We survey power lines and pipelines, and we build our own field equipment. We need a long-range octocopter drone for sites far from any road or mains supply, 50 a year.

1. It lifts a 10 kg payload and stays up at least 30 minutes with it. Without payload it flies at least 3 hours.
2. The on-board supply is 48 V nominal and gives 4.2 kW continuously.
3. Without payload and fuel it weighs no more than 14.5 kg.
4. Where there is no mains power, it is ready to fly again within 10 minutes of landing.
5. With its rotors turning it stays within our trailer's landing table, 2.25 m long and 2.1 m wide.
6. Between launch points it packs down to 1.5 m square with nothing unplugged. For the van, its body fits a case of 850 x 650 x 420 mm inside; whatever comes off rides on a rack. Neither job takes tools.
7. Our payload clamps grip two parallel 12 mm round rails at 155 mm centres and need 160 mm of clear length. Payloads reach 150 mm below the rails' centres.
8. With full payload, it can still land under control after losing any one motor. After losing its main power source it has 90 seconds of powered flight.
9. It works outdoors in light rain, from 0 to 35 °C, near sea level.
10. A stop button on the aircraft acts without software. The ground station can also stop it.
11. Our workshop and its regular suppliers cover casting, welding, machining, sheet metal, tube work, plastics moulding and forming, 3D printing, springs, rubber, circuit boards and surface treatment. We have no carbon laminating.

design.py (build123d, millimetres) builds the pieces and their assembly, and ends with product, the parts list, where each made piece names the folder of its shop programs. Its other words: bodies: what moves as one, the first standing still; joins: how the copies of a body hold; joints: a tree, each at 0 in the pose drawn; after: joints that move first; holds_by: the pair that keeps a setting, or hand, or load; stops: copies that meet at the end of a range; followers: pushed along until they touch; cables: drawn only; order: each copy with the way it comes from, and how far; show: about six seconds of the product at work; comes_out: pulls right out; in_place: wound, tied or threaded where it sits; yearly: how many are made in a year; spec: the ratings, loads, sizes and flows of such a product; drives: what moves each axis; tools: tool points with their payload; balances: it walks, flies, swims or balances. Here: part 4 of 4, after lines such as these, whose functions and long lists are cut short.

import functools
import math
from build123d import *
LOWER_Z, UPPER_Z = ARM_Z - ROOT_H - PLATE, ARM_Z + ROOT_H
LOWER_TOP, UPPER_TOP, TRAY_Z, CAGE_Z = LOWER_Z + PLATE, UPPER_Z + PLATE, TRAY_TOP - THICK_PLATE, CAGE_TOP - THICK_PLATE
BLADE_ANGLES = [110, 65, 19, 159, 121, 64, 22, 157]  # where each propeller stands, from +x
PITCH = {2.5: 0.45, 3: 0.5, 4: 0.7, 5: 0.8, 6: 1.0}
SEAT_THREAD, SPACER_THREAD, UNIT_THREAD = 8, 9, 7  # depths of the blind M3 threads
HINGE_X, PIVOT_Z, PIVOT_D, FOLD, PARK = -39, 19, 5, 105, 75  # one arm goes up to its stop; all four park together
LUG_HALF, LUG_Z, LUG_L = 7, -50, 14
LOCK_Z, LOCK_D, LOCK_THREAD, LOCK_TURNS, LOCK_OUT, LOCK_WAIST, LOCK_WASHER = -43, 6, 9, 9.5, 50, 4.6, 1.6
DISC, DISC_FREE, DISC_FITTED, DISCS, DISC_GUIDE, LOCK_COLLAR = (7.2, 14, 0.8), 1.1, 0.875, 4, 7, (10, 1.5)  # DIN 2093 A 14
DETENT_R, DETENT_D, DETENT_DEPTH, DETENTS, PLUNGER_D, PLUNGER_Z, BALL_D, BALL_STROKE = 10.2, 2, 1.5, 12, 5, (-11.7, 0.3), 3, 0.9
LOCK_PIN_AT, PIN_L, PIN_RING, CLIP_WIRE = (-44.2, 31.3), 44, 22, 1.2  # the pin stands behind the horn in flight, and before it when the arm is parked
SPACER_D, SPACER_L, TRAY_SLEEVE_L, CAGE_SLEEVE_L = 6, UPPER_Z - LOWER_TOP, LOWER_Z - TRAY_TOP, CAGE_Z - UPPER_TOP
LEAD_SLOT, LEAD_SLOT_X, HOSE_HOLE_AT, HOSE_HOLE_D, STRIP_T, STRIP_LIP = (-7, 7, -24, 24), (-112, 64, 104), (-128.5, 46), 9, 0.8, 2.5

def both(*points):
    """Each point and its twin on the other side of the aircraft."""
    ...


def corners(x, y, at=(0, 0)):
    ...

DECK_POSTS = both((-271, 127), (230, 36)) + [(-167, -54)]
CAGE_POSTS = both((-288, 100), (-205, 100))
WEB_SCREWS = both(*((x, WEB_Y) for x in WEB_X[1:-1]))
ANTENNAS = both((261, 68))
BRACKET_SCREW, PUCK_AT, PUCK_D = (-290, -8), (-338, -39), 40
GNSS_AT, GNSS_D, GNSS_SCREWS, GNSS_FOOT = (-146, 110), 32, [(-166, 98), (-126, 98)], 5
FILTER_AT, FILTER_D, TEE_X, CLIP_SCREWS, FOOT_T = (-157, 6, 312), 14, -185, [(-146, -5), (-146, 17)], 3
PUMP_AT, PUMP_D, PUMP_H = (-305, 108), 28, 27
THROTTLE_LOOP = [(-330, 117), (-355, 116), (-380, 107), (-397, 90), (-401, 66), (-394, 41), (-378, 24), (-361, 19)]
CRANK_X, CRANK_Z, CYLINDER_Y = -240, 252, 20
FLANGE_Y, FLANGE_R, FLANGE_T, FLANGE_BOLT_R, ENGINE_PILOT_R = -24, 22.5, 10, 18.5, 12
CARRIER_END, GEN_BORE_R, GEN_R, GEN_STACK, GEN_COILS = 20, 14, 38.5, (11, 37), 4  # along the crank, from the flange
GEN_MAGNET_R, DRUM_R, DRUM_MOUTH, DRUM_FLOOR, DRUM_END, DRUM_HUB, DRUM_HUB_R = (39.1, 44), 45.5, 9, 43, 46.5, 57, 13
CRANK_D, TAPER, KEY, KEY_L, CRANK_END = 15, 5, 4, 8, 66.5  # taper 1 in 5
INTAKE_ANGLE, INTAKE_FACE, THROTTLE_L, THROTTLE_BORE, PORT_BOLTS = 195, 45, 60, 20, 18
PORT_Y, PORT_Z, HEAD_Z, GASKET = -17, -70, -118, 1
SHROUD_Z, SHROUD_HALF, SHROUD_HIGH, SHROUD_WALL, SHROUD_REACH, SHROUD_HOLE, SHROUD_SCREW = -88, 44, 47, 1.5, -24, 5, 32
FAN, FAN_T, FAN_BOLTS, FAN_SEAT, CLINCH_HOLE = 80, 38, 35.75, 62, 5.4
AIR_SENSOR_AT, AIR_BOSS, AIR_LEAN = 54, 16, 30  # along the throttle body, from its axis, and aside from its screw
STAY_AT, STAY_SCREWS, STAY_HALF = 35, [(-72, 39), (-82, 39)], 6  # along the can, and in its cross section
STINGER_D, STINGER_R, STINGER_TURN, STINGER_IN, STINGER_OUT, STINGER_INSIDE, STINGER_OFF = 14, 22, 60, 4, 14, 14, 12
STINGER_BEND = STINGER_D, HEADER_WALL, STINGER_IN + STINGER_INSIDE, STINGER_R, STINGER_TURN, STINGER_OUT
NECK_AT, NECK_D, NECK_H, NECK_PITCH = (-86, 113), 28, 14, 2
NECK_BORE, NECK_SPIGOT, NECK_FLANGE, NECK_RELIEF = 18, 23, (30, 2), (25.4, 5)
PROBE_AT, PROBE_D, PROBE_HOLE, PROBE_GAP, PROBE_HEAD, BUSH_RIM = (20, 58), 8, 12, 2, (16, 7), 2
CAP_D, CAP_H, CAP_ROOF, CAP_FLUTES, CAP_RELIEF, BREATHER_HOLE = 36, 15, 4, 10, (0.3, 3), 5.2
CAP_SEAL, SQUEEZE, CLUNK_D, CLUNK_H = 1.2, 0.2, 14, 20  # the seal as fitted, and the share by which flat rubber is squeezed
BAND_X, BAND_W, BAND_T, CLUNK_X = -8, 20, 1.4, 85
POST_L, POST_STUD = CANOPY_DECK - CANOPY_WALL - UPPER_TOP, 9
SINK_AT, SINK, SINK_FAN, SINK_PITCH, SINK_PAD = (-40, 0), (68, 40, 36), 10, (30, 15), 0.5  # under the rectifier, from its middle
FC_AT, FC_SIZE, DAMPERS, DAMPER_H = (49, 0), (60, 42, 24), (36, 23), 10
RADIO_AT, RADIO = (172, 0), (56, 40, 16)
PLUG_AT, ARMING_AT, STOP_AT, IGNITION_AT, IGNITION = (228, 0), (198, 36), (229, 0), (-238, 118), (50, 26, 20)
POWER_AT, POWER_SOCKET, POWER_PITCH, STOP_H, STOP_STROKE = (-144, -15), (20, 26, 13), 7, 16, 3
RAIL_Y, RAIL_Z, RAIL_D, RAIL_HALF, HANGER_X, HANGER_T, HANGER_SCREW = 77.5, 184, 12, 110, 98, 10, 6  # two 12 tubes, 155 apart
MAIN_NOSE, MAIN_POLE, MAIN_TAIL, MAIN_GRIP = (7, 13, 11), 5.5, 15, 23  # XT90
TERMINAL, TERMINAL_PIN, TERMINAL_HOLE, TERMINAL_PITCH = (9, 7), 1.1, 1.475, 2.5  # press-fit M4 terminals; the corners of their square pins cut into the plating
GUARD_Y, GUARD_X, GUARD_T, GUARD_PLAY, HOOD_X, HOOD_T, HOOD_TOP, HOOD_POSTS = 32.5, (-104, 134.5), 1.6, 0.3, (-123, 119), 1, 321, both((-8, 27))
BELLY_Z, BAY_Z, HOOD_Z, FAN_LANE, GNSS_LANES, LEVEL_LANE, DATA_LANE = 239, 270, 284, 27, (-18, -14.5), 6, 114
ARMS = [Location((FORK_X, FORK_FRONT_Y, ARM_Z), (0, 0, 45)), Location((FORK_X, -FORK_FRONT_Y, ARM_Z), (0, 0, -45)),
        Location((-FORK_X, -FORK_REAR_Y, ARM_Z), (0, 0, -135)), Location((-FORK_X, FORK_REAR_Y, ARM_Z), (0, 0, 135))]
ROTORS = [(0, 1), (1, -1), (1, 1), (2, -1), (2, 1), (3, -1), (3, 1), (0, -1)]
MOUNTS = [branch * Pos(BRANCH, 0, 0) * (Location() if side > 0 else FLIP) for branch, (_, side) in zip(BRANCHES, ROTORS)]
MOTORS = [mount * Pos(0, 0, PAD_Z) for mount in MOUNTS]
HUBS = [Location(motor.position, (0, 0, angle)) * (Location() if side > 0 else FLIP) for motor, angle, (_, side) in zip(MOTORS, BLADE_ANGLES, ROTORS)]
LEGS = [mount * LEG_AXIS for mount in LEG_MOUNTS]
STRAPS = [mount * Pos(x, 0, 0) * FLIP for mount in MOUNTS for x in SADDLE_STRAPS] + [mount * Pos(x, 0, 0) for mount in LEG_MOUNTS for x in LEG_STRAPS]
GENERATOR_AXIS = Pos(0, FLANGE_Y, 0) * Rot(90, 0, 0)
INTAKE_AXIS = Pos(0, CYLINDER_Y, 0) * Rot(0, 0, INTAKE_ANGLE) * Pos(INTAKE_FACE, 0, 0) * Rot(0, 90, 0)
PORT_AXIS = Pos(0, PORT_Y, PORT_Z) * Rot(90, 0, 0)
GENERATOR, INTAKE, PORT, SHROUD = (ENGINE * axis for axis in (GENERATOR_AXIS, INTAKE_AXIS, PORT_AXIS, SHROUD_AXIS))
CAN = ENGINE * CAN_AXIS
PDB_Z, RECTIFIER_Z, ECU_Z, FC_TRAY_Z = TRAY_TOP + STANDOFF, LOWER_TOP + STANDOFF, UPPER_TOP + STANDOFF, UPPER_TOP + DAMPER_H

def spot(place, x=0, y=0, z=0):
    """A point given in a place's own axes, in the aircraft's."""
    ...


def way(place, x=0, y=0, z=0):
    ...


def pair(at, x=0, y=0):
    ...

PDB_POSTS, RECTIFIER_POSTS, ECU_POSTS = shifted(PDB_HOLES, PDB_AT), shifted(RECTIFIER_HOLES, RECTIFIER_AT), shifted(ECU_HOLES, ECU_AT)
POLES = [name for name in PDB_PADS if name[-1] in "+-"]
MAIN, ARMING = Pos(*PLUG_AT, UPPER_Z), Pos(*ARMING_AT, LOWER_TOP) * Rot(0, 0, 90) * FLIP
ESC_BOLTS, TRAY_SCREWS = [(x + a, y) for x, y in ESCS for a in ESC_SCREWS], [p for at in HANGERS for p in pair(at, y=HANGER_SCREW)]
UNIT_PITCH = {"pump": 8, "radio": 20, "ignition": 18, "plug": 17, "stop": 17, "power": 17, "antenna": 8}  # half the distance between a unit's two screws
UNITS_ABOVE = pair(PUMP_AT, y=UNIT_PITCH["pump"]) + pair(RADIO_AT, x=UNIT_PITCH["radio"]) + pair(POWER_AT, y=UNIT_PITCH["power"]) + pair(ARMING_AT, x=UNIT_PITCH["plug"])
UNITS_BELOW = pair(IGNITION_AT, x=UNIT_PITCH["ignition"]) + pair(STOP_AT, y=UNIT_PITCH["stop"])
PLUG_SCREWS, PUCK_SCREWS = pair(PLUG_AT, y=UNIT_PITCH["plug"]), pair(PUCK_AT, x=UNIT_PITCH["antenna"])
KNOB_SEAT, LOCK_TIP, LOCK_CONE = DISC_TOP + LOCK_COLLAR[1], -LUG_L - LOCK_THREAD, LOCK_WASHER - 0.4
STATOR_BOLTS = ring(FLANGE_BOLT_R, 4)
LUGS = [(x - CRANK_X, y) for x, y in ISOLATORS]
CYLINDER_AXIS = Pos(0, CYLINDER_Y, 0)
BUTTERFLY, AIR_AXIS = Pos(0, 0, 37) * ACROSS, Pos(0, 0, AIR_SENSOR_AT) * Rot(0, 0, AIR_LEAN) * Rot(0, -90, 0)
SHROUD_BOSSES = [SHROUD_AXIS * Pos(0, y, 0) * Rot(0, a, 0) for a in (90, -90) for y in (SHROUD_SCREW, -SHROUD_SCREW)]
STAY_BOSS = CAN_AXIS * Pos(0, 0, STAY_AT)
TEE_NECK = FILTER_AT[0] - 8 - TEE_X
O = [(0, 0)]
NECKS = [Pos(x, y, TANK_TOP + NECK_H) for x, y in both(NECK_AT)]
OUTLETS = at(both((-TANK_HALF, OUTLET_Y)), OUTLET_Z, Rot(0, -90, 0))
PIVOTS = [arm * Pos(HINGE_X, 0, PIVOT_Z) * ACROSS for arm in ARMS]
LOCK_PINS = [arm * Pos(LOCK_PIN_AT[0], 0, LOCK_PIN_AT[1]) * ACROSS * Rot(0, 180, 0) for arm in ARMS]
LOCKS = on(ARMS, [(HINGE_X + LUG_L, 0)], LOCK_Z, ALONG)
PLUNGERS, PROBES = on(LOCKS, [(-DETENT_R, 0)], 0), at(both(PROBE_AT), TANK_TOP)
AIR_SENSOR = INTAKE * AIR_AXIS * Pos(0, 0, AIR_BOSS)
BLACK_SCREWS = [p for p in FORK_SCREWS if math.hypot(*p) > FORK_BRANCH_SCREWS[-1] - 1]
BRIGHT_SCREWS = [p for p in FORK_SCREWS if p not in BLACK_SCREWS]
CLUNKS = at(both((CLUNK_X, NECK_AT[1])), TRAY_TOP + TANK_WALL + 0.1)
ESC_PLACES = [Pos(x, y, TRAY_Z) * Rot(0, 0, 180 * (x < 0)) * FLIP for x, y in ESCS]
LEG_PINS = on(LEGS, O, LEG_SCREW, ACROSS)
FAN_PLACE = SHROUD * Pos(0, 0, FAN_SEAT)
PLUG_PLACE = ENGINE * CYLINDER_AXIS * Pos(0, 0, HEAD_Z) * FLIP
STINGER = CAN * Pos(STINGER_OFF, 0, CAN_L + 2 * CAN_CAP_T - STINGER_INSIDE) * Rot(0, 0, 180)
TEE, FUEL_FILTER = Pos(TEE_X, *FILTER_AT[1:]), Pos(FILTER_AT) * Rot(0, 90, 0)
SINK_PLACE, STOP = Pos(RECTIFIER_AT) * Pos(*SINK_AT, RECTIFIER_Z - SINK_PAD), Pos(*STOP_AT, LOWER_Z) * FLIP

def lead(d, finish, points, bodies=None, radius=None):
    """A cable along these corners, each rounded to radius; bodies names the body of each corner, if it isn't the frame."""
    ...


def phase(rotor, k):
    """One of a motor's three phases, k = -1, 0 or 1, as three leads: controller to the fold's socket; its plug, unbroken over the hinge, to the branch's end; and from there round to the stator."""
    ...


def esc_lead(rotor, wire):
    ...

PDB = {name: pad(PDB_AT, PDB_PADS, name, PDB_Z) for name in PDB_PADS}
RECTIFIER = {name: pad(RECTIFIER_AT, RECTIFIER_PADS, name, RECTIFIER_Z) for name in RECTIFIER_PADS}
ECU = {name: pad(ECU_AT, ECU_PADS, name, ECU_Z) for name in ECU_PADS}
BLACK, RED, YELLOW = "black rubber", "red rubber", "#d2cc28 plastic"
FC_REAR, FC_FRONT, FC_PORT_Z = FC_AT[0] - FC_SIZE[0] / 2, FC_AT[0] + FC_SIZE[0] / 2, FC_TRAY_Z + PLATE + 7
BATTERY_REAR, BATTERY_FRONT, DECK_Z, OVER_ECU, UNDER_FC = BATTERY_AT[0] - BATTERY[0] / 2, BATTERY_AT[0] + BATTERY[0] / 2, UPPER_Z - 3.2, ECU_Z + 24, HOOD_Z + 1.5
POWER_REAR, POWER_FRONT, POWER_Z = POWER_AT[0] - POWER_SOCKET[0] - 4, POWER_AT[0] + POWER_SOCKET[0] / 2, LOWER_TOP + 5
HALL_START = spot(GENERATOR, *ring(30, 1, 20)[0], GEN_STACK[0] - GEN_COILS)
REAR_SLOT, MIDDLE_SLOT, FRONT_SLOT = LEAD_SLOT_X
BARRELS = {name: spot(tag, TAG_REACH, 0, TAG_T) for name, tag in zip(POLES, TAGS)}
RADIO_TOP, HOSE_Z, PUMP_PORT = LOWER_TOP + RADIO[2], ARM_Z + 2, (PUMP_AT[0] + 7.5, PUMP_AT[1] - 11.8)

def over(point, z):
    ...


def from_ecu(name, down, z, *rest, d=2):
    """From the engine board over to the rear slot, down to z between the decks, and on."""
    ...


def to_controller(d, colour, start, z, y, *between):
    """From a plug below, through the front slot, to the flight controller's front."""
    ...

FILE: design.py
def to_ecu(colour, start, z, y, name):
    """From a plug below, through the middle slot and under the avionics tray, to the engine board."""
    return lead(2, colour, [start, over(start, z), (MIDDLE_SLOT, y, z), (MIDDLE_SLOT, y, UNDER_FC), (-5, y, UNDER_FC), (-5, y, OVER_ECU), over(ECU[name](), OVER_ECU), ECU[name]()])


def from_antenna(d, y, *start):
    """Into the hood, under the engine board, to the flight controller's rear."""
    return lead(d, BLACK, [*start, (HOOD_X[0] - 11, y, HOOD_Z), (-10, y, HOOD_Z), (0, y, FC_PORT_Z), (FC_REAR, y, FC_PORT_Z)])


def generator_leads(name, k):
    """From the stator away from the drum's mouth to the plug, and from its socket to the rectifier."""
    (x, y, z), lane = spot(GENERATOR, GEN_R - 2.75, 3.6 * k, GEN_STACK[0] - GEN_COILS - 3.6), POWER_AT[1] + k * POWER_PITCH
    return [lead(4, BLACK, [(x, y, z), (x, y + 13, z), (x + 20, y + 13, z), (POWER_REAR - 6, lane, POWER_Z), (POWER_REAR, lane, POWER_Z)]),
            lead(4, BLACK, [(POWER_FRONT, lane, POWER_Z), (POWER_FRONT + 7.5, lane, POWER_Z), (-114, lane, BAY_Z), (RECTIFIER[name]()[0] - 16, lane, BAY_Z), over(RECTIFIER[name](), BAY_Z), RECTIFIER[name]()])]


def bus_leads(pole, side, colour):
    """From the rectifier to its ring tag, and from the pack to its plug."""
    start, end, top = RECTIFIER["bus" + pole](), BARRELS["generator" + pole], UPPER_TOP + 42
    return [lead(4, colour, [start, over(start, BAY_Z), (start[0] + 24, end[1] + side, BAY_Z), over(end, BAY_Z), end]),
            lead(4, colour, [(BATTERY_FRONT, side * 16, top), over(spot(MAIN, 0, side * MAIN_POLE), top), spot(MAIN, 0, side * MAIN_POLE, MAIN_GRIP)])]


def tail(socket, pole, x=0, y=0):
    """A point by the solder tail of a main socket's pole."""
    ax, ay, az = spot(socket, 0, pole * MAIN_POLE, 3 - MAIN_TAIL)
    return ax + x, ay + y, az


# Output at 28.8 kg (16.8 dry, 0.5 of leads, 10 of payload, 1.5 of fuel): each rotor gives 35 N at 3,450 rpm for 1.06 N m, and 60 N at 4,500 rpm for 1.8 N m; full thrust is 1.7 times the weight.
#   At 120 rpm/V that takes 37.5 V and 23 A, and so 39 V of the 43 V that the loaded battery holds.
#   Hover takes 3.58 kW, and fan, pump and electronics 0.1 kW, of the generator's 4.2 kW, for which the 5 kW engine gives 4.7 kW: 12 % are left, for the charge or for a hot day or 900 m.
# Cooling: 0.21 m2 of fins in 0.045 m3/s of air shed 3.1 kW at a 225 C head. The rectifier's 40 W in hover leave through pad and heat sink, 57 K over the air.
# Supply rails. Wires are thin-walled; the thin leads' latching plugs are not drawn, nor the braid that keeps the motors' leads off the fork's screws
#   Bus, 48 V, 77 A in hover, 175 A for seconds, 87 A of it from the battery: generator (3 x 10 AWG and Hall lead) > plug > rectifier board > bolted tags (2 x 10 AWG) > distribution board, 125 A fuse.
#     The battery, 12 cells and 3.3 Ah, joins it through its plug, the arming plug under the nose, bolted tags (10 AWG), a 100 A fuse and a shunt. The arming plug is the isolator: it goes in last, with the canopy on.
#     The rectifier reads that shunt and holds the charge to 3.3 A and 49.8 V; at 54 V it shorts the generator. The pack reports its cells and temperature to the flight controller.
#   Each rotor: 30 A fuse > keyed plug (2 x 14 AWG and a signal wire) > its 60 A controller > keyed plugs at the controller, in the hinge socket and at the motor; three 16 AWG phases, 25 A at most.
#     There are no brakes or encoders; the controller reads the windings. Its signal passes no chip on the way from the flight controller.
#   Engine fan, 48 V, 1.2 A, fused on the distribution board and on only while the 12 V is; the engine board sets its speed. The heat sink's fan runs on the rectifier's own 12 V.
#   12 V, 3.5 A, from the distribution board: engine board > pump, ignition, injector, and a 5 V 3 A converter for the throttle servo; a serial link to the rectifier.
#     Its inputs: crank and head sensors, air temperature and throttle position (in the throttle's lead), air pressure (on the board), both tanks' level probes.
#   5 V, 3.5 A, from the distribution board, through a fuse each: the radio; the flight controller > both satellite antennas. The engine board's link brings the flight controller a second 5 V.
#   Stop: the button's two contacts have a lead and a plug each. When both open, all eight signals are held low, the rectifier's drivers shut down, and the 12 V and the engine fan go off, without any program.
#     One open contact is only reported. The ground station works the same two channels from outside the discs, one through the radio and one through the flight controller.
CABLES = [
    *[piece for rotor in range(8) for k in (-1, 0, 1) for piece in phase(rotor, k)],
    *[esc_lead(rotor, wire) for rotor in range(8) for wire in range(3)],
    *[piece for k, name in enumerate("UVW", -1) for piece in generator_leads(name, k)],
    lead(2, BLACK, [HALL_START, (HALL_START[0], -18, HALL_START[2]), (POWER_REAR - 8, POWER_AT[1], POWER_Z + 4.5), (POWER_REAR, POWER_AT[1], POWER_Z + 4.5)]),
    lead(2, BLACK, [(POWER_FRONT, POWER_AT[1] + 3.5, POWER_Z + 5), (POWER_FRONT + 4, POWER_AT[1] + 3.5, POWER_Z + 5), (-121, -4, DECK_Z), over(RECTIFIER["hall"](), DECK_Z), RECTIFIER["hall"]()]),
    lead(1.5, BLACK, [RECTIFIER["fan"](), over(RECTIFIER["fan"](), DECK_Z), (-107.3, 0, DECK_Z), (-107.3, 0, RECTIFIER_Z - SINK_PAD)]),
    *bus_leads("+", 1, RED), *bus_leads("-", -1, BLACK),
    lead(4, BLACK, [tail(MAIN, -1, -3), tail(MAIN, -1, -10), (204, -6.5, BAY_Z), over(BARRELS["battery-"], BAY_Z), BARRELS["battery-"]]),
    lead(4, RED, [tail(MAIN, 1, -3), (tail(ARMING, 1)[0], MAIN_POLE, tail(MAIN, 1)[2]), tail(ARMING, 1, y=-3)]),
    lead(4, RED, [tail(ARMING, -1, -3), tail(ARMING, -1, -14), (160, 6.5, BAY_Z), over(BARRELS["battery+"], BAY_Z), BARRELS["battery+"]]),
    lead(2, BLACK, [(BATTERY_REAR - 4, -44, UPPER_TOP + 33), (DATA_LANE, -44, UPPER_TOP + 33), (DATA_LANE, -44, HOOD_Z), (DATA_LANE, -21, HOOD_Z), (96, -18, FC_PORT_Z), (FC_FRONT, -18, FC_PORT_Z)]),
    lead(2, BLACK, [PDB["sense"](), over(PDB["sense"](), BAY_Z), over(RECTIFIER["sense"](), BAY_Z), RECTIFIER["sense"]()]),
    *[lead(2, BLACK, [PDB[name](), over(PDB[name](), BELLY_Z), (180, PDB[name]()[1], BELLY_Z), (205, side * 8, BELLY_Z), (STOP_AT[0] - 12, side * 8, BELLY_Z)]) for name, side in (("stop A", 1), ("stop B", -1))],
    to_ecu(RED, PDB["engine"](), BAY_Z, 7, "supply"), to_ecu(BLACK, RECTIFIER["control"](), BAY_Z + 1, -11, "rectifier"),
    to_controller(2, RED, PDB["avionics"](), 250, -13), to_controller(3, BLACK, PDB["control"](), 256, 0, (84, 3, 256)),
    lead(2, RED, [PDB["radio"](), PDB["radio"](20), (PDB["radio"]()[0], 13, 256), (PDB["radio"]()[0], 13, BAY_Z), (150, 13, BAY_Z), (150, 13, RADIO_TOP)]),
    lead(2, BLACK, [(FC_FRONT, 13, FC_PORT_Z), (FRONT_SLOT, 13, FC_PORT_Z), (FRONT_SLOT, 13, DECK_Z - 0.5), (122, 0, DECK_Z - 0.5), (150, 0, DECK_Z - 0.5), (150, 0, RADIO_TOP)]),
    lead(2, BLACK, [ECU["link"](), over(ECU["link"](), OVER_ECU), (-4, 2, OVER_ECU), (8, 2, FC_PORT_Z), (FC_REAR, 2, FC_PORT_Z)]),
    # The leads to the engine's left side cross the gap in one bundle, under the fuel hoses
    lead(2, RED, [PDB["fan"](), over(PDB["fan"](), BELLY_Z), (74, FAN_LANE, BELLY_Z), (-130, FAN_LANE, BELLY_Z), (-152, 50, BELLY_Z), (-190, 50, 228), spot(FAN_PLACE, FAN / 2 + 10, -10, 19), spot(FAN_PLACE, FAN / 2, -10, 19)]),
    from_ecu("fan", (3.5, 20), 251, (-150, 53, 251), (-190, 53, 251), (-190, 66, 222), spot(FAN_PLACE, FAN / 2 + 10, -20, 19), spot(FAN_PLACE, FAN / 2, -20, 19)),
    from_ecu("pump", (0, 21.5), 254, (-147, 52, 254), (-194, 52, 254), (-194, 93, 254), (PUMP_AT[0] + 22, 93, 254), over(PUMP_PORT, 254)),
    from_ecu("ignition", (0, 15), 257, (-150, 49, 257), (-191, 49, 257), (-191, 74, 232), (-191, IGNITION_AT[1], 232), (IGNITION_AT[0] + IGNITION[0] / 2, IGNITION_AT[1], 232)),
    from_ecu("throttle", (-2, 9), 261, (-152, 46, 261), (-199, 46, 261), (-199, 72, 237), (-208, 96, 237), (-300, 96, 237), (*THROTTLE_LOOP[0], 237),
             *[(*p, CRANK_Z) for p in THROTTLE_LOOP[1:]], spot(INTAKE, 0, -29, 58), d=3),
    lead(1.5, BLACK, [spot(AIR_SENSOR, z=7), spot(AIR_SENSOR, z=14), (-338, 36, CRANK_Z + 16), (-354, 36, CRANK_Z + 4), spot(INTAKE, 0, -42, 55), spot(INTAKE, 0, -32.5, 55)]),
    from_ecu("crank", (-3, 5), 264, (-180, 9, 264), (-196, 14, CRANK_Z), (CRANK_X + 33, 14, CRANK_Z)),
    from_ecu("crank", (-5, 2), 264, (-182, 4, 264), (-182, -8, CRANK_Z + HEAD_Z - 8), (CRANK_X + 38.6, -8, CRANK_Z + HEAD_Z - 8)),
    *[lead(2, BLACK, [ECU["level"](), over(ECU["level"](), OVER_ECU + 4), (3, side * 20, OVER_ECU + 4), (3, side * 22.5, HOOD_Z), (7.7, side * 37.5, HOOD_Z), (PROBE_AT[0], side * 37.5, HOOD_Z),
                      spot(probe, 0, side * (37.5 - PROBE_AT[1]), 5.5), spot(probe, 0, -side * PROBE_HEAD[0] / 2, 5.5)]) for side, probe in zip((1, -1), PROBES)],

    lead(5, BLACK, [(IGNITION_AT[0] - IGNITION[0] / 2, IGNITION_AT[1], 232), (-292, IGNITION_AT[1], 232), (-292, 100, spot(PLUG_PLACE, z=30)[2]), spot(PLUG_PLACE, 0, -50, 30), spot(PLUG_PLACE, 0, -16, 30)]),
    *[lead(2, BLACK, [(RADIO_AT[0] + RADIO[0] / 2, side * 12, LOWER_TOP + 6), (241, side * 12, LOWER_TOP + 6), (244, side * 50, 266), (x, y, 266), (x, y, LOWER_Z + 10)]) for side, (x, y) in zip((1, -1), ANTENNAS)],
    from_antenna(3, GNSS_LANES[0], (GNSS_AT[0], GNSS_AT[1] - GNSS_D / 2, 294), (GNSS_AT[0] + 2, 60, 290), (HOOD_X[0] - 11, 26, HOOD_Z + 2)),
    from_antenna(2, GNSS_LANES[1], (PUCK_AT[0] + PUCK_D / 2, PUCK_AT[1], CAGE_Z + 5), (-304, -45, CAGE_Z + 5), (-302, -42, 288), (-282, 10, 294), (-200, 10, 297), (-178, -24, 297), (-152, -17, HOOD_Z + 4)),
    # Fuel: clunks > outlets > tee > filter > pump > injector, all outside the boards' walls; hose 3 bore, 6 outside. The barbs and ear clamps at its ends are not drawn
    *[lead(5, YELLOW, [spot(outlet, z=-7), spot(outlet, z=-46), spot(clunk, z=48), spot(clunk, z=CLUNK_H)]) for outlet, clunk in zip(OUTLETS, CLUNKS)],
    lead(6, YELLOW, [spot(OUTLETS[0], z=12), (-185, 52, 312), spot(TEE, y=7)], radius=30),
    lead(6, YELLOW, [spot(OUTLETS[1], z=12), (-160, -44, 313), (-185, -18, 312), spot(TEE, y=-7)], radius=26),
    lead(6, YELLOW, [spot(FUEL_FILTER, z=8), (HOSE_HOLE_AT[0], *FILTER_AT[1:]), over(HOSE_HOLE_AT, FILTER_AT[2]), over(HOSE_HOLE_AT, HOSE_Z), (-162, 50, HOSE_Z), (-195, 52, 266), (-195, 92.5, 268), (-286, 92.5, 268),
                     over(PUMP_PORT, 268)], radius=18),
    lead(4, BLACK, [(PUMP_AT[0] - 5, PUMP_AT[1], LOWER_TOP + PUMP_H), (PUMP_AT[0] - 5, PUMP_AT[1], 292), (-314, 78, 288), spot(INTAKE, 0, -48, 16), spot(INTAKE, 0, -32, 16)]),
]


# ---------------------------------------------------------------- product
def made(name, material, finish):
    return {"folder": name.lower().replace(" ", "_"), "material": material, "finish": finish, **({"threads": THREADS[name]} if name in THREADS else {})}


def bought(name, finish, material, grams, *threads, **more):
    return {"bought": name, "finish": finish, "material": material, "grams": grams, **({"threads": list(threads)} if threads else {}), **more}


def thread(d, z0, z1, points=O, place=Location(), male=False, pitch=None):
    return [{"male": male, "d": d, "pitch": pitch or PITCH[d], "from": spot(place, x, y, z0), "to": spot(place, x, y, z1)} for x, y in points]


def some(piece, count, first=0):
    return [f"{piece}-{first + k + 1}" for k in range(count)]


def nth(piece, n, count=1):
    """The copies that belong to the nth arm, rotor or tank, if each has count."""
    return some(piece, count, n * count)


def put(names, place=Location(), x=0, y=0, z=0, travel=60):
    return {"put": [names] if isinstance(names, str) else names, "from": way(place, x, y, z), "travel": travel}


def above(names, travel=60):
    return put(names, z=1, travel=travel)


def below(names, travel=60):
    return put(names, z=-1, travel=travel)


def group(name, first, *steps):
    return {"group": name, "steps": [{"put": [first] if isinstance(first, str) else first}, *steps]}


def under_lug(piece, n, drop, *before):
    """It comes in level under one of the engine's lugs, and rises into its place."""
    return {"put": [f"{piece}-{n + 1}"], "path": [[0, 0, -drop], [math.copysign(30, LUGS[n % 3][0] - 1), 0, 0], *before]}


def blades(n):
    return nth("Blade CCW" if n % 2 else "Blade CW", n // 2, 2)


def rotors_of(arm):
    return [n for n, (number, _) in enumerate(ROTORS) if number == arm]


def fork_screws(k):
    return nth("Fork screw", k, len(BRIGHT_SCREWS)) + nth("Branch screw", k, len(BLACK_SCREWS))


def motor_steps(n):
    one, motor = lambda piece: f"{piece}-{n + 1}", MOTORS[n]
    lower, upper = map(list, zip(nth("Bearing outer ring", n, 2), nth("Bearing inner ring", n, 2)))
    return [group(f"bell {n + 1}", one("Motor bell"), put(one("Motor shaft"), motor, z=-1), put(one("Motor magnets"), motor, z=-1)),
            group(f"motor {n + 1}", one("Motor base"), put(lower, motor, z=-1), put(one("Bearing spacer"), motor, z=1), put(upper, motor, z=1), put(one("Motor stator"), motor, z=1),
                  put(f"@bell {n + 1}", motor, z=1), *[put(names, motor, z=-1) for names in (one("Shaft washer"), one("Shaft screw"), one("Motor saddle"), nth("Motor screw", n, 4))])]


def arm_steps(k):
    steps = []
    for n in rotors_of(k):
        one, mount = lambda piece: f"{piece}-{n + 1}", MOUNTS[n]
        steps += [put(one("Tube cap"), mount, x=1), put(one("Motor socket"), mount, x=1), put(f"@motor {n + 1}", mount, z=1), put(nth("Clamp strap", n, 2), mount, z=-1),
                  put(nth("Strap screw", n, 4), mount, z=-1), put(f"Motor plug-{n + 9}", mount, x=1)]
    return [*[step for n in rotors_of(k) for step in motor_steps(n)],
            group(f"arm {k + 1}", f"Fork bottom-{k + 1}", above([f"Branch-{n + 1}" for n in rotors_of(k)]), above(f"Fork top-{k + 1}"), above(fork_screws(k)),
                  *[put(bush, PIVOTS[k], z=z, travel=20) for bush, z in zip(nth("Pivot bush", k, 2), (-1, 1))], put([f"Plunger-{k + 1}", f"Plunger ball-{k + 1}"], LOCKS[k], z=-1, travel=20), *steps),
            group(f"knob {k + 1}", f"Lock screw-{k + 1}", put(f"Lock knob-{k + 1}", LOCKS[k], z=1, travel=20),
                  *[put(name, LOCKS[k], z=-1, travel=40) for name in (*nth("Disc spring", k, DISCS)[::-1], f"Lock washer-{k + 1}")]),
            put(nth("Fold plug", k, 2), ARMS[k], x=1, travel=20), put(f"@arm {k + 1}", ARMS[k], x=1), put(f"Pivot pin-{k + 1}", PIVOTS[k], z=1), put(f"Pivot clip-{k + 1}", PIVOTS[k], y=1, travel=15),
            put(f"@knob {k + 1}", LOCKS[k], z=1, travel=30), put(f"Lock pin-{k + 1}", LOCK_PINS[k], z=1),
            *[put(f"Motor plug-{n + 1}", ESC_PLACES[n], x=1, travel=10) for n in rotors_of(k)]]


def propeller_steps(n):
    hub = HUBS[n]
    pieces = f"Hub-{n + 1}", f"Shaft screw-{n + 9}", blades(n), nth("Blade sleeve", n, 2), f"Hub cap-{n + 1}", nth("Hub screw", n, 4), nth("Blade bolt", n, 2)
    return [put(names, hub, z=1, travel=30) for names in pieces]


def leg_steps(k):
    one = lambda piece: f"{piece}-{k + 1}"
    return [group(f"leg {k + 1}", one("Leg mount"), put(one("Leg"), LEGS[k], z=1), put(one("Leg bolt"), LEG_PINS[k], z=1), put(one("Leg nut"), LEG_PINS[k], z=-1), put(one("Foot"), LEGS[k], z=1)),
            below(f"@leg {k + 1}")]


ALU, HARD_ALU, STAINLESS = "aluminium 6061-T6", "aluminium 7075-T6", "stainless steel 304"
ANODISED, PLAIN, MATT = "black anodised", "black plastic", "black paint"
ENGINE_UNIT, MOTOR_KIT = "two-stroke engine core 67 cc 5 kW with crank and head sensors", "frameless outrunner motor 70 x 10, 48 V 120 rpm/V 1 kW, 1.25 N m at 35 C"
GENERATOR_KIT = "frameless starter-generator 77 x 26 with Hall sensors, 48 V 4.2 kW, high-temperature magnets for 180 C"
THROTTLE, PLUNGER = "throttle body 20 mm with 12 V injector, 5 V servo and position sensor", "ball plunger M5 x 12, ball 3, 8 to 14 N"
STOP_UNIT, STRIP = "latching stop button, two opening contacts, gold-plated, 24 V 0.1 A", "self-adhesive grommet strip"
TANKS = ["Left tank-1", "Right tank-1"]
FOLDS, UNSCREWED, PIN_OUT = [f"fold {k + 1}" for k in range(4)], 360 * LOCK_OUT / PITCH[LOCK_D], PIN_L + 1
ALL = lambda joint, value: {f"{joint} {k + 1}": value for k in range(4)}
BOARD_POSTS = [len(posts) for posts in (PDB_POSTS, RECTIFIER_POSTS, ECU_POSTS)]
OF_BOARD = lambda piece, n, first=0: some(piece, BOARD_POSTS[n], sum(BOARD_POSTS[first:n]))
UNITS = [len(points) for points in (UNITS_ABOVE, UNITS_BELOW, PUCK_SCREWS, PLUG_SCREWS)]
UNIT_SCREWS = [some("Unit screw", count, sum(UNITS[:n])) for n, count in enumerate(UNITS)]
LOWER_POSTS, LOWER_SCREWS = len(DECK_POSTS + CAGE_POSTS), len(DECK_POSTS + CAGE_POSTS + WEB_SCREWS)
# Before an arm folds, its propellers are turned to lie along the stem
STOWED = [round(side * (angle - ARMS[arm].orientation.Z)) % 180 for (arm, side), angle in zip(ROTORS, BLADE_ANGLES)]
STOW = lambda rotors: {f"rotor {n + 1}": STOWED[n] for n in rotors}
SPIN = lambda turns: {**{f"rotor {n + 1}": 360 * turns for n in range(8)}, "crank": 900 * turns}
THREADS = {"Filler neck": thread(NECK_D, NECK_H, NECK_RELIEF[1], male=True, pitch=NECK_PITCH),
           "Filler cap": thread(NECK_D, 0, CAP_H - CAP_ROOF - CAP_RELIEF[1], pitch=NECK_PITCH),
           "Canopy post": thread(3, -POST_STUD, -1.5, male=True) + thread(3, POST_L, POST_L - SPACER_THREAD),
           "Lock screw": thread(LOCK_D, LOCK_TIP, -LUG_L, male=True),
           "Spacer": thread(3, 0, SPACER_THREAD) + thread(3, SPACER_L, SPACER_L - SPACER_THREAD)}

product = {
    "name": "Hybrid petrol-electric octocopter",
    "yearly": 50,
    "pieces": {
        **{name: made(name, material, finish) for material, finish, names in [
            (HARD_ALU, ANODISED, ["Lower plate", "Upper plate", "Tank tray", "Cage plate", "Tail bracket", "Avionics tray", "Cage side",
                                  "Hinge socket", "Fork top", "Fork bottom", "Hub", "Clamp strap", "Generator drum", "Canopy post"]),
            (ALU, ANODISED, ["Spine web", "Spacer", "Tray sleeve", "Cage sleeve", "Isolator sleeve", "Standoff", "Root top", "Root bottom", "Rail hanger", "Rail", "Stem", "Branch", "Leg mount",
                             "Motor saddle", "Motor base", "Motor bell", "Hub cap", "Stator carrier", "Lock knob"]),
            (HARD_ALU, "aluminium", ["Leg"]),
            (ALU, "aluminium", ["Impeller"]),
            ("aluminium 5052-H32", ANODISED, ["Shroud", "Shroud roof", "Shroud floor"]),
            ("stainless steel 303", "stainless steel", ["Motor shaft", "Bearing spacer", "Blade sleeve", "Lock screw"]),
            ("phosphor bronze", "bronze", ["Pivot bush"]),
            (STAINLESS, MATT, ["Port flange", "Header", "Inlet cap", "Silencer can", "Outlet cap", "Stinger", "Silencer stay"]),
            ("PA6-GF30", "#141416 plastic", ["Blade CW", "Blade CCW"]),
            ("PA12", PLAIN, ["Tube cap", "Stem grommet", "Antenna foot", "Filter clip", "Canopy hook", "Socket holder", "Lower wall", "Upper wall", "Hood"]),
            ("silicone", "grey rubber", ["Thermal pad"]),
            ("HDPE", "#dfe2df plastic", ["Left tank", "Right tank", "Filler neck"]),
            ("acetal (POM)", PLAIN, ["Filler cap"]),
            ("ASA", "white plastic", ["Canopy"]),
            ("foam", "black rubber", ["Battery pad"]),
            ("FR4", "green plastic", ["Distribution board", "Rectifier board", "Engine board"])] for name in names},
        **{name: {"bought": size} for name, size in {
            "Tray bolt": "ISO4762 M3x40", "Root bolt": "ISO4762 M3x25", "Root dowel": "ISO2338 3x12", "Rail screw": "ISO4026 M4x6", "Tray screw": "ISO10642 M3x8",
            "Socket screw": "ISO4762 M2.5x5", "Socket washer": "ISO7089 M2.5", "Leg bolt": "ISO4762 M3x30", "Leg nut": "ISO10511 M3",
            "Shaft screw": "ISO7380 M5x8", "Shaft washer": "ISO7089 M5", "Carrier screw": "ISO4762 M4x45", "Crank nut": "ISO4032 M10x1", "Impeller screw": "ISO7380 M3x12",
            "Port screw": "ISO4762 M4x10", "Fan screw": "ISO4762 M4x45", "Fan nut": "CLINCH M4", "Breather nut": "ISO4032 M5", "Bracket nut": "ISO10511 M4", "Isolator nut": "ISO10511 M4",
            "Board screw": "ISO7380 M3x5", "Damper screw": "ISO7380 M3x5", "Sunk screw": "ISO10642 M3x6", "Standoff screw": "ISO7380 M3x6", "Sink screw": "ISO7380 M3x8",
            "Controller screw": "ISO7380 M3x12", "Whip nut": "ISO4035 M6", "Foot screw": "ISO7380 M3x10", "Foot nut": "ISO4032 M3", "Unit screw": "ISO7380 M3x8",
            "Terminal screw": "ISO7380 M4x6", "Hood screw": "ISO7380 M3x8", "Lock washer": "ISO7089 M6"}.items()},
        **{name: {"bought": size, "finish": "blackened steel"} for name, size in {
            "Strap screw": "ISO4762 M3x16", "Motor screw": "ISO4762 M4x10", "Hub screw": "ISO7380 M3x35", "Blade bolt": "ISO4762 M4x14", "Branch screw": "ISO7380 M3x30"}.items()},
        **{name: {"bought": size, "finish": "stainless steel"} for name, size in {
            "Frame screw": "ISO7380 M3x10", "Root screw": "ISO7380 M3x8", "Fork screw": "ISO7380 M3x30", "Engine screw": "ISO7380 M4x8",
            "Bracket screw": "ISO7380 M4x12", "Isolator bolt": "ISO7380 M4x25"}.items()},
        "Cage bolt": {"bought": "ISO4762 M3x35", "finish": "brass"},
        "Motor stator": bought(MOTOR_KIT, "#d9a021 paint", "electrical steel M270-35A", 135),
        "Motor magnets": bought(MOTOR_KIT, "nickel", "mild steel S235", 48),
        **{f"Bearing {race} ring": {"bought": "ball bearing 698-2Z, 8 x 19 x 6, shielded on both sides, greased for life", "finish": "steel", "material": "steel"} for race in ("outer", "inner")},
        "Generator stator": bought(GENERATOR_KIT, "copper", "electrical steel M270-35A", 915),
        "Generator magnets": bought(GENERATOR_KIT, "nickel", "mild steel S235", 257),
        "Engine": bought(ENGINE_UNIT, "aluminium", "aluminium A356", 1960, *thread(4, 0, -10, STAY_SCREWS, STAY_BOSS), *thread(4, 0, 0.5 - FLANGE_T, STATOR_BOLTS, GENERATOR_AXIS),
                         *thread(4, -GASKET, -9, both((0, PORT_BOLTS)), PORT_AXIS), *thread(4, -GASKET, -9, pair((0, 0), x=PORT_BOLTS), INTAKE_AXIS),
                         *[t for boss in SHROUD_BOSSES for t in thread(4, SHROUD_HALF, SHROUD_HALF - 9, place=boss)], *thread(10, HEAD_Z, HEAD_Z + 12, place=CYLINDER_AXIS, pitch=1)),
        "Crankshaft": bought(ENGINE_UNIT, "steel", "case-hardening steel 16MnCr5", 540, *thread(10, DRUM_HUB - 1, CRANK_END, male=True, pitch=1)),
        "Key": bought("parallel key DIN 6885 B 4x4x8", "steel", "steel C45", 1),
        "Throttle body": bought(THROTTLE, MATT, ALU, 212, *thread(5, AIR_BOSS, THROTTLE_BORE / 2, place=AIR_AXIS)),
        "Air sensor": bought("air temperature sensor M5, NTC 10 k", "brass", "brass C360", 4, *thread(5, 0, -5.5, male=True)),
        "Butterfly": bought(THROTTLE, "brass", "brass C360", 6),
        "Intake gasket": bought("intake gasket 20 mm, FKM", "black rubber", "rubber FKM", 2),
        "Exhaust gasket": bought("exhaust gasket 20 mm, annealed copper", "copper", "copper", 8),
        "Air filter": bought("pleated air filter with band clamp, neck 26", "#8f1d22 paint", "rubber NBR", 55),
        "Spark plug": bought("spark plug M10x1 with screened cap", "steel", "steel C45", 45, *thread(10, 0, -10, male=True, pitch=1)),
        "Cooling fan": bought("fan 80 x 38 with aluminium frame, 48 V 58 W, 4.5 m3/min", MATT, "aluminium A380", 230),
        "Fan guard": bought("wire finger guard for an 80 fan", "blackened steel", "mild steel S235", 18),
        "Isolator": bought("flanged anti-vibration bush 18 x 6, spigot 10, petrol-proof", "black rubber", "rubber NBR", 2),
        "Isolator washer": bought("mudguard washer 4.3 x 20 x 1.25", "stainless steel", STAINLESS, 3),
        "Damper": bought("rubber bobbin mount 10 x 10, M3", "black rubber", "rubber NR", 2, *thread(3, 0, 4), *thread(3, DAMPER_H, DAMPER_H - 4)),
        "Ignition": bought("capacitor-discharge ignition with coil, 12 V 8 W", PLAIN, "PBT-GF30", 110, *thread(3, 0, UNIT_THREAD, pair((0, 0), x=UNIT_PITCH["ignition"]))),
        "Fuel pump": bought("fuel pump with 3 bar regulator, 12 V 6 W", "#e6dcc0 plastic", "acetal (POM)", 70, *thread(3, 0, UNIT_THREAD, both((0, UNIT_PITCH["pump"])))),
        "Cap seal": bought("flat seal 28 x 20 x 1.5, NBR", "black rubber", "rubber NBR", 0.6),
        "Breather": bought("two-way tank vent valve M5, 0.05 bar, with roll-over ball and seal", "nickel", "brass C360", 2.5, *thread(5, 0, -10, male=True)),
        "Tank outlet": bought("push-in tank bung with shut-off coupling", "black rubber", "rubber FKM", 10),
        "Probe bush": bought("push-in tank bush 12 x 8", "black rubber", "rubber FKM", 1.5),
        "Level probe": bought("capacitive fuel level probe 8 x 115, 5 V", "aluminium", ALU, 11),
        "Clunk": bought("felt clunk 14 x 20", "brass", "brass C360", 12),
        "Fuel tee": bought("hose tee 3 mm with M5 stud", "brass", "brass C360", 7, *thread(5, TEE_NECK, TEE_NECK + 5, place=Rot(0, 90, 0), male=True)),
        "Fuel filter": bought("in-line fuel filter, M5 to 3 mm hose", "white plastic", "aluminium 6061-T6", 5, *thread(5, -8, -2)),
        "Tank strap": bought("hook-and-loop strap 20 x 600", "black fabric", "fabric", 14),
        "Battery strap": bought("hook-and-loop strap 20 x 330", "black fabric", "fabric", 8),
        "Thumb screw": bought("knurled thumb screw M3x8", "blackened steel", STAINLESS, 3, *thread(3, 0, -8, male=True)),
        "Disc spring": bought("disc spring DIN 2093 A 14 x 7.2 x 0.8", "stainless steel", "stainless spring steel 301", 0.7, flexible=True),
        "Plunger": bought(PLUNGER, "stainless steel", "stainless steel 303", 1, *thread(PLUNGER_D, *PLUNGER_Z, male=True)),
        "Plunger ball": bought(PLUNGER, "stainless steel", "stainless steel 420", 0.1),
        "Pivot pin": bought("clevis pin 5 x 44 with pull ring and cross hole, hardened", "blackened steel", "stainless steel 420", 9),
        "Pivot clip": bought("R-clip 1.2 x 25", "blackened steel", "stainless spring steel 301", 0.5, flexible=True),
        "Lock pin": bought("ring detent pin 5 x 44 with sprung ball, hardened", "blackened steel", "stainless steel 420", 9),
        "Cable liner": bought("nylon cable sleeve 12 x 11", PLAIN, "PA6", 0.7),
        **{f"{name} grommet": bought(STRIP, "black rubber", "rubber NBR", grams) for name, grams in (("Hose", 0.2), ("Slot", 0.7), ("Belly", 1.4), ("Tray", 1), ("Wire", 0.3))},
        "Foot": bought("rubber ferrule 16", "grey rubber", "rubber EPDM", 6),
        "Speed controller": bought("brushless speed controller 48 V 60 A", MATT, ALU, 55),
        **{f"{place} {half}": bought(f"three-pole {half} MR30, 30 A", PLAIN, "PA6", 2) for place in ("Motor", "Fold") for half in ("plug", "socket")},
        "Power terminal": bought("press-fit terminal M4, 16 pins, 160 A", "nickel", "brass C360", 4.5, *thread(4, TERMINAL[1], 0.5)),
        "Ring tag": bought("right-angled ring tag M4 for 10 AWG, tinned", "nickel", "copper", 2.5),
        "Supply plug": bought("two-pole plug XT30 with signal pins, 30 A", PLAIN, "PA6", 2),
        "Throttle plug": bought("sealed in-line connector, eight-pole, 3 A", PLAIN, "PA6", 3),
        "Generator socket": bought("three-pole panel socket with five signal pins, 100 A", PLAIN, "PBT-GF30", 16, *thread(3, 0, UNIT_THREAD, both((0, UNIT_PITCH["power"])))),
        "Generator plug": bought("three-pole latching plug with five signal pins, 100 A", PLAIN, "PBT-GF30", 14),
        "Heat sink": bought("heat sink 40 x 36 x 68 with fan, 12 V 2 W, 0.8 K/W", "aluminium", "aluminium 6063-T6", 150, *thread(3, 0, -UNIT_THREAD, corners(*SINK_PITCH))),
        "Stop switch": bought(STOP_UNIT, "yellow plastic", "PA6", 18, *thread(3, 0, UNIT_THREAD, both((0, UNIT_PITCH["stop"])))),
        "Stop button": bought(STOP_UNIT, "red plastic", "PA6", 5),
        "Warning sign": bought("printed sign 90 x 15 x 1: DO NOT REACH IN UNTIL ALL BLADES STAND STILL", "yellow plastic", "PVC", 2),
        "Flight controller": bought("flight controller with inertial sensors, compass and barometer, 5 V 3 W", "#e0701c paint", ALU, 75),
        "Radio": bought("telemetry and control radio, 5 V 8 W", MATT, ALU, 70, *thread(3, 0, UNIT_THREAD, pair((0, 0), x=UNIT_PITCH["radio"]))),
        "Whip": bought("whip antenna with M6 bulkhead stud", "black rubber", "TPU", 20, *thread(6, 0, -10, male=True)),
        "Deck antenna": bought("helical satellite antenna with receiver, 5 V", "#2a2a2d plastic", "ASA", 30),
        "Tail antenna": bought("patch satellite antenna with receiver, 5 V", "#22252a plastic", "ASA", 32, *thread(3, 0, UNIT_THREAD, pair((0, 0), x=UNIT_PITCH["antenna"]))),
        "Battery": bought("lithium polymer battery 12S 44.4 V 3.3 Ah 45C with protection, thermistor and balance socket", "#2b4a8c plastic", "PVC", 1000),
        "Main socket": bought("two-pole panel socket XT90, 90 A, 120 A for seconds", "yellow plastic", "PA6", 14, *thread(3, 0, -UNIT_THREAD, both((0, UNIT_PITCH["plug"])))),
        "Main plug": bought("two-pole anti-spark plug XT90-S, 90 A, 120 A for seconds", "yellow plastic", "PA6", 10),
        "Arming plug": bought("anti-spark loop key XT90-S with pull ring, 90 A, 120 A for seconds", "red plastic", "PA6", 14),
    },
    "bodies": {
        "frame": ["Lower plate-1"],
        **{f"arm {k + 1}": [f"Fork top-{k + 1}", f"Fork bottom-{k + 1}", f"Plunger-{k + 1}", *nth("Pivot bush", k, 2), *fork_screws(k), *[f"Motor plug-{n + 9}" for n in rotors_of(k)],
                            *[name for n in rotors_of(k) for piece, count in (("Branch", 1), ("Tube cap", 1), ("Motor socket", 1), ("Motor saddle", 1), ("Clamp strap", 2), ("Strap screw", 4), ("Motor base", 1),
                                                                              ("Motor stator", 1), ("Bearing outer ring", 2), ("Motor screw", 4)) for name in nth(piece, n, count)]] for k in range(4)},
        **{f"propeller {n + 1}": blades(n) + [f"Shaft screw-{n + 9}"] + [name for piece, count in (("Motor bell", 1), ("Motor magnets", 1), ("Motor shaft", 1), ("Shaft screw", 1), ("Bearing inner ring", 2), ("Hub", 1),
                                                                        ("Bearing spacer", 1), ("Shaft washer", 1), ("Blade sleeve", 2), ("Hub cap", 1), ("Hub screw", 4), ("Blade bolt", 2)) for name in nth(piece, n, count)] for n in range(8)},
        **{f"bolt {k + 1}": [f"Lock pin-{k + 1}"] for k in range(4)},
        **{f"knob {k + 1}": [f"Lock screw-{k + 1}", f"Lock knob-{k + 1}", f"Lock washer-{k + 1}", *nth("Disc spring", k, DISCS)] for k in range(4)},
        **{f"ball {k + 1}": [f"Plunger ball-{k + 1}"] for k in range(4)},
        "button": ["Stop button-1"],
        "butterfly": ["Butterfly-1"],
        "flywheel": ["Crankshaft-1", "Generator drum-1", "Generator magnets-1", "Key-1", "Crank nut-1", "Impeller-1", *some("Impeller screw", 3)],
    },
    "joins": [
        *[[f"{a}-{n + 1}", f"{b}-{n + 1}", how] for n in range(8) for a, b, how in (
            ("Motor stator", "Motor base", "glue"), ("Motor magnets", "Motor bell", "glue"), ("Motor shaft", "Motor bell", "press"), ("Tube cap", "Branch", "glue"), ("Motor socket", "Tube cap", "glue"))],
        *[[race, f"{seat}-{n + 1}", "press"] for n in range(8) for piece, seat in (("Bearing outer ring", "Motor base"), ("Bearing inner ring", "Motor shaft")) for race in nth(piece, n, 2)],
        *[[f"Branch-{n + 1}", f"{half}-{arm + 1}", "glue"] for n, (arm, _) in enumerate(ROTORS) for half in ("Fork top", "Fork bottom")],
        *[[f"{a}-{k + 1}", f"{b}-{k + 1}", how] for k in range(4) for a, b, how in (
            ("Hinge socket", "Stem", "glue"), ("Stem grommet", "Stem", "glue"), ("Foot", "Leg", "press"), ("Cable liner", "Hinge socket", "glue"), ("Socket holder", "Hinge socket", "glue"),
            ("Lock knob", "Lock screw", "press"), ("Pivot clip", "Pivot pin", "clamp"))],
        *[[socket, f"Socket holder-{k + 1}", "glue"] for k in range(4) for socket in nth("Fold socket", k, 2)],
        *[[bush, f"Fork top-{k + 1}", "press"] for k in range(4) for bush in nth("Pivot bush", k, 2)],
        # Split clamps; the roots' screws are set to 1.2 N m, the straps' to 0.5
        *[[f"{half}-{k + 1}", f"Stem-{k + 1}", "clamp"] for k in range(4) for half in ("Root top", "Root bottom")],
        *[[f"Clamp strap-{n + 1}", f"Branch-{n // 2 + 1}" if n < 16 else f"Stem-{n // 2 - 7}", "clamp"] for n in range(len(STRAPS))], ["Air filter-1", "Throttle body-1", "clamp"],
        # High-temperature epoxy, good to 200 C
        ["Generator magnets-1", "Generator drum-1", "glue"],
        # TIG welds
        ["Header-1", "Port flange-1", "weld"], ["Header-1", "Inlet cap-1", "weld"], ["Inlet cap-1", "Silencer can-1", "weld"], ["Outlet cap-1", "Silencer can-1", "weld"], ["Stinger-1", "Outlet cap-1", "weld"],
        ["Silencer stay-1", "Silencer can-1", "weld"], ["Shroud roof-1", "Shroud-1", "weld"], ["Shroud floor-1", "Shroud-1", "weld"],
        *[[terminal, "Distribution board-1", "press"] for terminal in some("Power terminal", len(POLES))],
        *[[nut, "Shroud-1", "press"] for nut in some("Fan nut", 4)],
        # The necks are spin-welded; each clunk hangs on its hose and lies on the floor
        *[join for k, tank in enumerate(TANKS) for join in ([f"Filler neck-{k + 1}", tank, "weld"], [f"Tank outlet-{k + 1}", tank, "press"], [f"Clunk-{k + 1}", tank, "rests"],
                                                             [f"Probe bush-{k + 1}", tank, "press"], [f"Level probe-{k + 1}", f"Probe bush-{k + 1}", "press"])],
        # The straps close by hook and loop, and open by hand
        *[[f"Tank strap-{k + 1}", held, "tie"] for k, tank in enumerate(TANKS) for held in (tank, "Tank tray-1")], ["Battery strap-1", "Battery-1", "tie"], ["Battery strap-1", "Upper plate-1", "tie"],
        # The plugs hold by their sprung contacts, and pull out by hand
        ["Main plug-1", "Main socket-1", "press"], ["Arming plug-1", "Main socket-2", "press"], ["Generator plug-1", "Generator socket-1", "press"],
        *[[plug, f"{socket}-{n + 1}", "press"] for n in range(8) for plug, socket in (
            (f"Motor plug-{n + 1}", "Speed controller"), (f"Supply plug-{n + 1}", "Speed controller"), (f"Motor plug-{n + 9}", "Motor socket"), (f"Fold plug-{n + 1}", "Fold socket"))],
        # Double-sided foam tape
        ["Flight controller-1", "Avionics tray-1", "glue"], ["Deck antenna-1", "Antenna foot-1", "glue"], ["Battery pad-1", "Upper plate-1", "glue"], ["Warning sign-1", "Stop switch-1", "glue"],
        *[[strip, "Upper plate-1", "glue"] for strip in ("Hose grommet-1", *some("Slot grommet", 3))], ["Tray grommet-1", "Tank tray-1", "glue"],
        *[[strip, "Lower plate-1", "glue"] for strip in ("Belly grommet-1", *some("Wire grommet", 4))],
        # Petrol-proof sealant
        ["Lower wall-1", "Tank tray-1", "glue"], ["Upper wall-1", "Lower plate-1", "glue"],
        ["Canopy hook-1", "Canopy-1", "glue"], ["Fuel filter-1", "Filter clip-1", "snap"],
    ],
    "joints": [
        *[{"name": f"lock {k + 1}", "type": "screw", "on": "frame", "moves": f"knob {k + 1}", "at": spot(LOCKS[k]), "axis": way(LOCKS[k], z=1), "pitch": PITCH[LOCK_D],
           "range": [0, UNSCREWED], "comes_out": True, "holds_by": [f"Plunger ball-{k + 1}", f"Lock knob-{k + 1}"]} for k in range(4)],
        # The lock pin's ball is drawn pressed in
        *[{"name": f"pin {k + 1}", "type": "slide", "on": "frame", "moves": f"bolt {k + 1}", "at": spot(LOCK_PINS[k]), "axis": way(LOCK_PINS[k], z=1), "range": [0, PIN_OUT],
           "comes_out": True} for k in range(4)],
        # All four arms park on their lock pins; past 85 degrees neighbours meet, so only one, or two opposite ones, go on to the stop.
        # For the case an arm comes off by hand: knob, lock pin, R-clip, pivot pin; then its two plugs
        *[{"name": FOLDS[k], "type": "hinge", "on": "frame", "moves": f"arm {k + 1}", "at": spot(PIVOTS[k]), "axis": way(ARMS[k], y=-1), "range": [0, FOLD],
           "after": {f"lock {k + 1}": UNSCREWED, f"pin {k + 1}": PIN_OUT, **STOW(rotors_of(k))}, "holds_by": [f"Lock pin-{k + 1}", f"Fork top-{k + 1}"]} for k in range(4)],
        *[{"name": f"detent {k + 1}", "type": "slide", "on": f"arm {k + 1}", "moves": f"ball {k + 1}", "at": spot(PLUNGERS[k]), "axis": way(LOCKS[k], z=1), "range": [-BALL_STROKE, 0]} for k in range(4)],
        {"name": "stop", "type": "slide", "on": "frame", "moves": "button", "at": spot(STOP), "axis": [0, 0, 1], "range": [0, STOP_STROKE], "holds_by": ["Stop button-1", "Stop switch-1"]},
        *[{"name": f"rotor {n + 1}", "type": "hinge", "on": f"arm {arm + 1}", "moves": f"propeller {n + 1}", "at": spot(MOTORS[n]), "axis": [0, 0, -side]} for n, (arm, side) in enumerate(ROTORS)],
        {"name": "crank", "type": "hinge", "on": "frame", "moves": "flywheel", "at": spot(GENERATOR), "axis": [0, -1, 0]},
        {"name": "throttle", "type": "hinge", "on": "frame", "moves": "butterfly", "at": spot(INTAKE * BUTTERFLY), "axis": way(INTAKE, y=1), "range": [0, 85]},
    ],
    "stops": [*[{"joint": FOLDS[k], "at": end, "between": [f"{half}-{k + 1}", f"Hinge socket-{k + 1}"]} for k in range(4) for end, half in ((0, "Fork bottom"), (FOLD, "Fork top"))],
              *[{"joint": "stop", "at": end, "between": ["Stop button-1", "Stop switch-1"]} for end in (0, STOP_STROKE)]],
    "followers": [{"joint": f"detent {k + 1}", "between": [f"Plunger ball-{k + 1}", f"Lock knob-{k + 1}"], "toward": 1} for k in range(4)],
    "drives": [*[{"joint": f"rotor {n + 1}", "by": [f"Motor stator-{n + 1}", f"Motor magnets-{n + 1}"], "rated": 1.25, "peak": 2.5, "speed": 27000} for n in range(8)],
               # The generator turns the crank only to start the engine, and is then driven by it
               {"joint": "crank", "by": ["Generator stator-1", "Generator magnets-1"], "rated": 3.7, "peak": 5.4, "speed": 72000},
               {"joint": "throttle", "by": ["Throttle body-1", "Butterfly-1"], "rated": 0.15, "peak": 0.35, "speed": 500}],
    "tools": [{"on": "Rail-1", "at": [0, 0, RAIL_Z], "payload_kg": 10}],
    "balances": True,
    "cables": CABLES,
    "order": [
        {"put": ["Tank tray-1"]}, above("Tray grommet-1"), above(OF_BOARD("Standoff", 0)), below(OF_BOARD("Sunk screw", 0)), below(some("Rail hanger", 4)),
        above(some("Tray screw", len(TRAY_SCREWS))), put(some("Rail", 2), x=1, travel=280), below(some("Rail screw", 4)),
        # Every lead that is soldered to a board is put on at the bench, before the board goes in; the decks are joined by plugs and bolted tags alone
        group("distribution", "Distribution board-1", above(some("Power terminal", len(POLES)), 15)), above("@distribution"), above(OF_BOARD("Board screw", 0)), above("Lower wall-1"),
        below(some("Speed controller", 8)), below(some("Controller screw", 16)),
        *[put(f"Supply plug-{n + 1}", ESC_PLACES[n], x=-1, travel=10) for n in range(8)], above(some("Tray sleeve", 8)),
        *[group(f"stem {k + 1}", f"Stem-{k + 1}", *[put(names, ARMS[k], x=1) for names in (f"Hinge socket-{k + 1}", f"Cable liner-{k + 1}", f"Socket holder-{k + 1}", *nth("Fold socket", k, 2))],
                put(f"Stem grommet-{k + 1}", ARMS[k], x=-1), below(f"Socket washer-{k + 1}"), below(f"Socket screw-{k + 1}")) for k in range(4)],
        group("rectifier", "Heat sink-1", above("Thermal pad-1"), above("Rectifier board-1"), above(some("Sink screw", 4))),
        group("lower deck", "Lower plate-1", above(["Belly grommet-1", *some("Wire grommet", 4)]), above(some("Spacer", LOWER_POSTS) + some("Spine web", 2)), below(some("Frame screw", LOWER_SCREWS)),
              above(OF_BOARD("Standoff", 1)), below(OF_BOARD("Standoff screw", 1, 1)), above("@rectifier"), above(OF_BOARD("Board screw", 1)), above("Upper wall-1"),
              above(["Fuel pump-1", "Radio-1", "Generator socket-1", "Main socket-2"]), below(UNIT_SCREWS[0]), below(["Ignition-1", "Stop switch-1", "Stop button-1"]), above(UNIT_SCREWS[1]), put("Warning sign-1", x=1, travel=20),
              above(some("Root bottom", 4)), above(some("Root dowel", 8)), *[above(f"@stem {k + 1}") for k in range(4)], above(some("Root top", 4)), below(some("Root bolt", 16))),
        above("@lower deck", 80), above(some("Spacer", 4, LOWER_POSTS)), below(some("Tray bolt", 8)), below(some("Whip", 2)), above(some("Whip nut", 2)),
        # A driver reaches these screws through the front slot too: with them and the plugs undone, the tray comes down with all the main fuses
        above(some("Ring tag", len(POLES))), above(some("Terminal screw", len(POLES))),
        group("upper deck", "Upper plate-1", above(["Hose grommet-1", *some("Slot grommet", 3)]), above(OF_BOARD("Standoff", 2)), above(some("Damper", 4) + some("Spacer", 2, LOWER_POSTS + 4)),
              below(OF_BOARD("Standoff screw", 2, 1) + some("Damper screw", 4) + some("Hood screw", 2)), above("Engine board-1"), above(OF_BOARD("Board screw", 2)), above("Avionics tray-1"),
              above(some("Damper screw", 4, 4)), above("Flight controller-1"), above(["Antenna foot-1", "Filter clip-1"]), above(some("Foot screw", 3, 1)), below(some("Foot nut", 3))),
        above("@upper deck"), above(some("Frame screw", len(DECK_POSTS + WEB_SCREWS) + 6, LOWER_SCREWS)), above(some("Root screw", 16)), above("Foot screw-1"), above(some("Canopy post", 2)),
        {"put": ["Main socket-1"], "path": [[0, 0, -MAIN_NOSE[2] - 1], [60, 0, 0]]}, above(UNIT_SCREWS[3]), above("Deck antenna-1"), above("Hood-1"), above(some("Hood screw", 2, 2)),
        *[step for k in range(4) for step in leg_steps(k)], above(some("Clamp strap", 8, 16)), above(some("Strap screw", 16, 32)),

        group("exhaust", "Header-1", put("Port flange-1", PORT, z=-1), put("Inlet cap-1", CAN, z=1), put("Silencer can-1", CAN, z=1),
              put("Outlet cap-1", CAN, z=1), put("Stinger-1", CAN, z=1), put("Silencer stay-1", CAN, x=-0.8, y=0.6)),
        group("duct", "Shroud-1", put(["Shroud roof-1", "Shroud floor-1"], SHROUD, z=-1, travel=90), put(some("Fan nut", 4), SHROUD, z=-1)),
        group("drum", "Generator drum-1", put("Generator magnets-1", GENERATOR, z=-1)),
        group("power unit", ["Engine-1", "Crankshaft-1"], put("Intake gasket-1", INTAKE, z=1), put(["Throttle body-1", "Butterfly-1"], INTAKE, z=1), put(some("Port screw", 2), INTAKE, z=1), put("Air filter-1", INTAKE, z=1),
              put("Air sensor-1", AIR_SENSOR, z=1, travel=15),
              put("Exhaust gasket-1", PORT, z=1), put("@exhaust", x=-0.96, y=-0.28), put(some("Port screw", 2, 2), PORT, z=1), put(some("Port screw", 2, 4), CAN, z=1, travel=20),
              *[put(names, GENERATOR, z=1) for names in ("Stator carrier-1", "Generator stator-1", some("Carrier screw", 4))], put("Key-1", GENERATOR, x=1),
              *[put(names, GENERATOR, z=1) for names in ("@drum", "Crank nut-1", "Impeller-1", some("Impeller screw", 3))], below("Spark plug-1"),
              put("@duct", SHROUD, z=1, travel=90), put(some("Engine screw", 2), SHROUD, x=1), put(some("Engine screw", 2, 2), SHROUD, x=-1),
              *[put(names, SHROUD, z=1) for names in ("Cooling fan-1", "Fan guard-1", some("Fan screw", 4))],
              above(some("Isolator", 3)), *[under_lug("Isolator", n + 3, 2.5) for n in range(3)], above(some("Isolator sleeve", 3))),
        group("cage top", "Cage plate-1", below("Tail bracket-1"), above("Bracket screw-1"), below("Bracket nut-1"), above("Tail antenna-1"), below(UNIT_SCREWS[2])),
        {"put": ["@power unit"], "path": [[0, 4, 0], [-200, 0, 0]]}, put("Generator plug-1", x=-1, travel=15), above(some("Cage side", 2)), above(some("Cage sleeve", 4)), above("@cage top"),
        above(some("Cage bolt", 4)), above(some("Isolator bolt", 3)), *[under_lug(piece, n, drop, *[[0, 0, -200]] * (n == 1)) for piece, drop in (("Isolator washer", 8), ("Isolator nut", 6.5)) for n in range(3)],
        above("Throttle plug-1"),
        *[step for k, tank in enumerate(TANKS) for step in (
            group(f"cap {k + 1}", f"Filler cap-{k + 1}", above(f"Breather-{k + 1}"), below(f"Breather nut-{k + 1}")),
            group(f"tank {k + 1}", tank, above(f"Filler neck-{k + 1}"), put(f"Tank outlet-{k + 1}", x=-1), {"put": [f"Clunk-{k + 1}"], "path": [[NECK_AT[0] - CLUNK_X, 0, 0], [0, 0, 150]]},
                  above(f"Probe bush-{k + 1}"), above(f"Level probe-{k + 1}", 130), above(f"Cap seal-{k + 1}"), above(f"@cap {k + 1}")),
            above(f"@tank {k + 1}", 140))],
        {"put": some("Tank strap", 2), "in_place": "threaded"}, group("filter", "Fuel filter-1", put("Fuel tee-1", x=-1)), above("@filter"),
        above("Battery pad-1"), above("Battery-1"), {"put": ["Battery strap-1"], "in_place": "threaded"}, above("Main plug-1"),
        *[step for k in range(4) for step in arm_steps(k)], *[step for n in range(8) for step in propeller_steps(n)],
        group("cover", "Canopy-1", put("Canopy hook-1", x=-1, travel=10)), {"put": ["@cover"], "path": [[7, 0, 0], [0, 0, 100]]}, above(some("Thumb screw", 2)), below("Arming plug-1", 20),
    ],
    "show": [{"move": {**ALL("lock", UNSCREWED), **ALL("pin", PIN_OUT), **STOW(range(8))}, "seconds": 0.7}, {"move": ALL("fold", PARK), "seconds": 1},
             {"move": ALL("pin", 0), "seconds": 0.3}, {"move": ALL("pin", PIN_OUT), "seconds": 0.3}, {"move": ALL("fold", 0), "seconds": 1},
             {"move": {**ALL("lock", 0), **ALL("pin", 0)}, "seconds": 0.6}, {"move": {"crank": 720, "throttle": 60}, "seconds": 0.5}, {"move": SPIN(4), "seconds": 2.6, "steady": True}],
    "spec": {"grams": 14500, "size": [None, None, 370], "volts": 48, "watts": 4200,
             "flows": [*[{"of": "petrol", "bar": 0.1, "in": spot(neck, z=-5), "out": spot(outlet, z=10), "bore": 2.5} for neck, outlet in zip(NECKS, OUTLETS)],
                       {"of": "exhaust gas", "bar": 0.2, "in": spot(PORT, z=5), "out": spot(STINGER * Pos(-STINGER_R, 0, STINGER_BEND[2]) * Rot(0, -STINGER_TURN, 0), STINGER_R, 0, STINGER_OUT - 3), "bore": 10}],
             # Half the payload at full thrust on a rail, and full thrust on one motor of each mirrored pair
             "loads": [{"on": "Rail-1", "newtons": 95, "way": [0, 0, -1]}] + [{"on": f"Motor saddle-{n}", "newtons": 60, "way": [0, 0, 1]} for n in (1, 3, 4, 5)]},
}
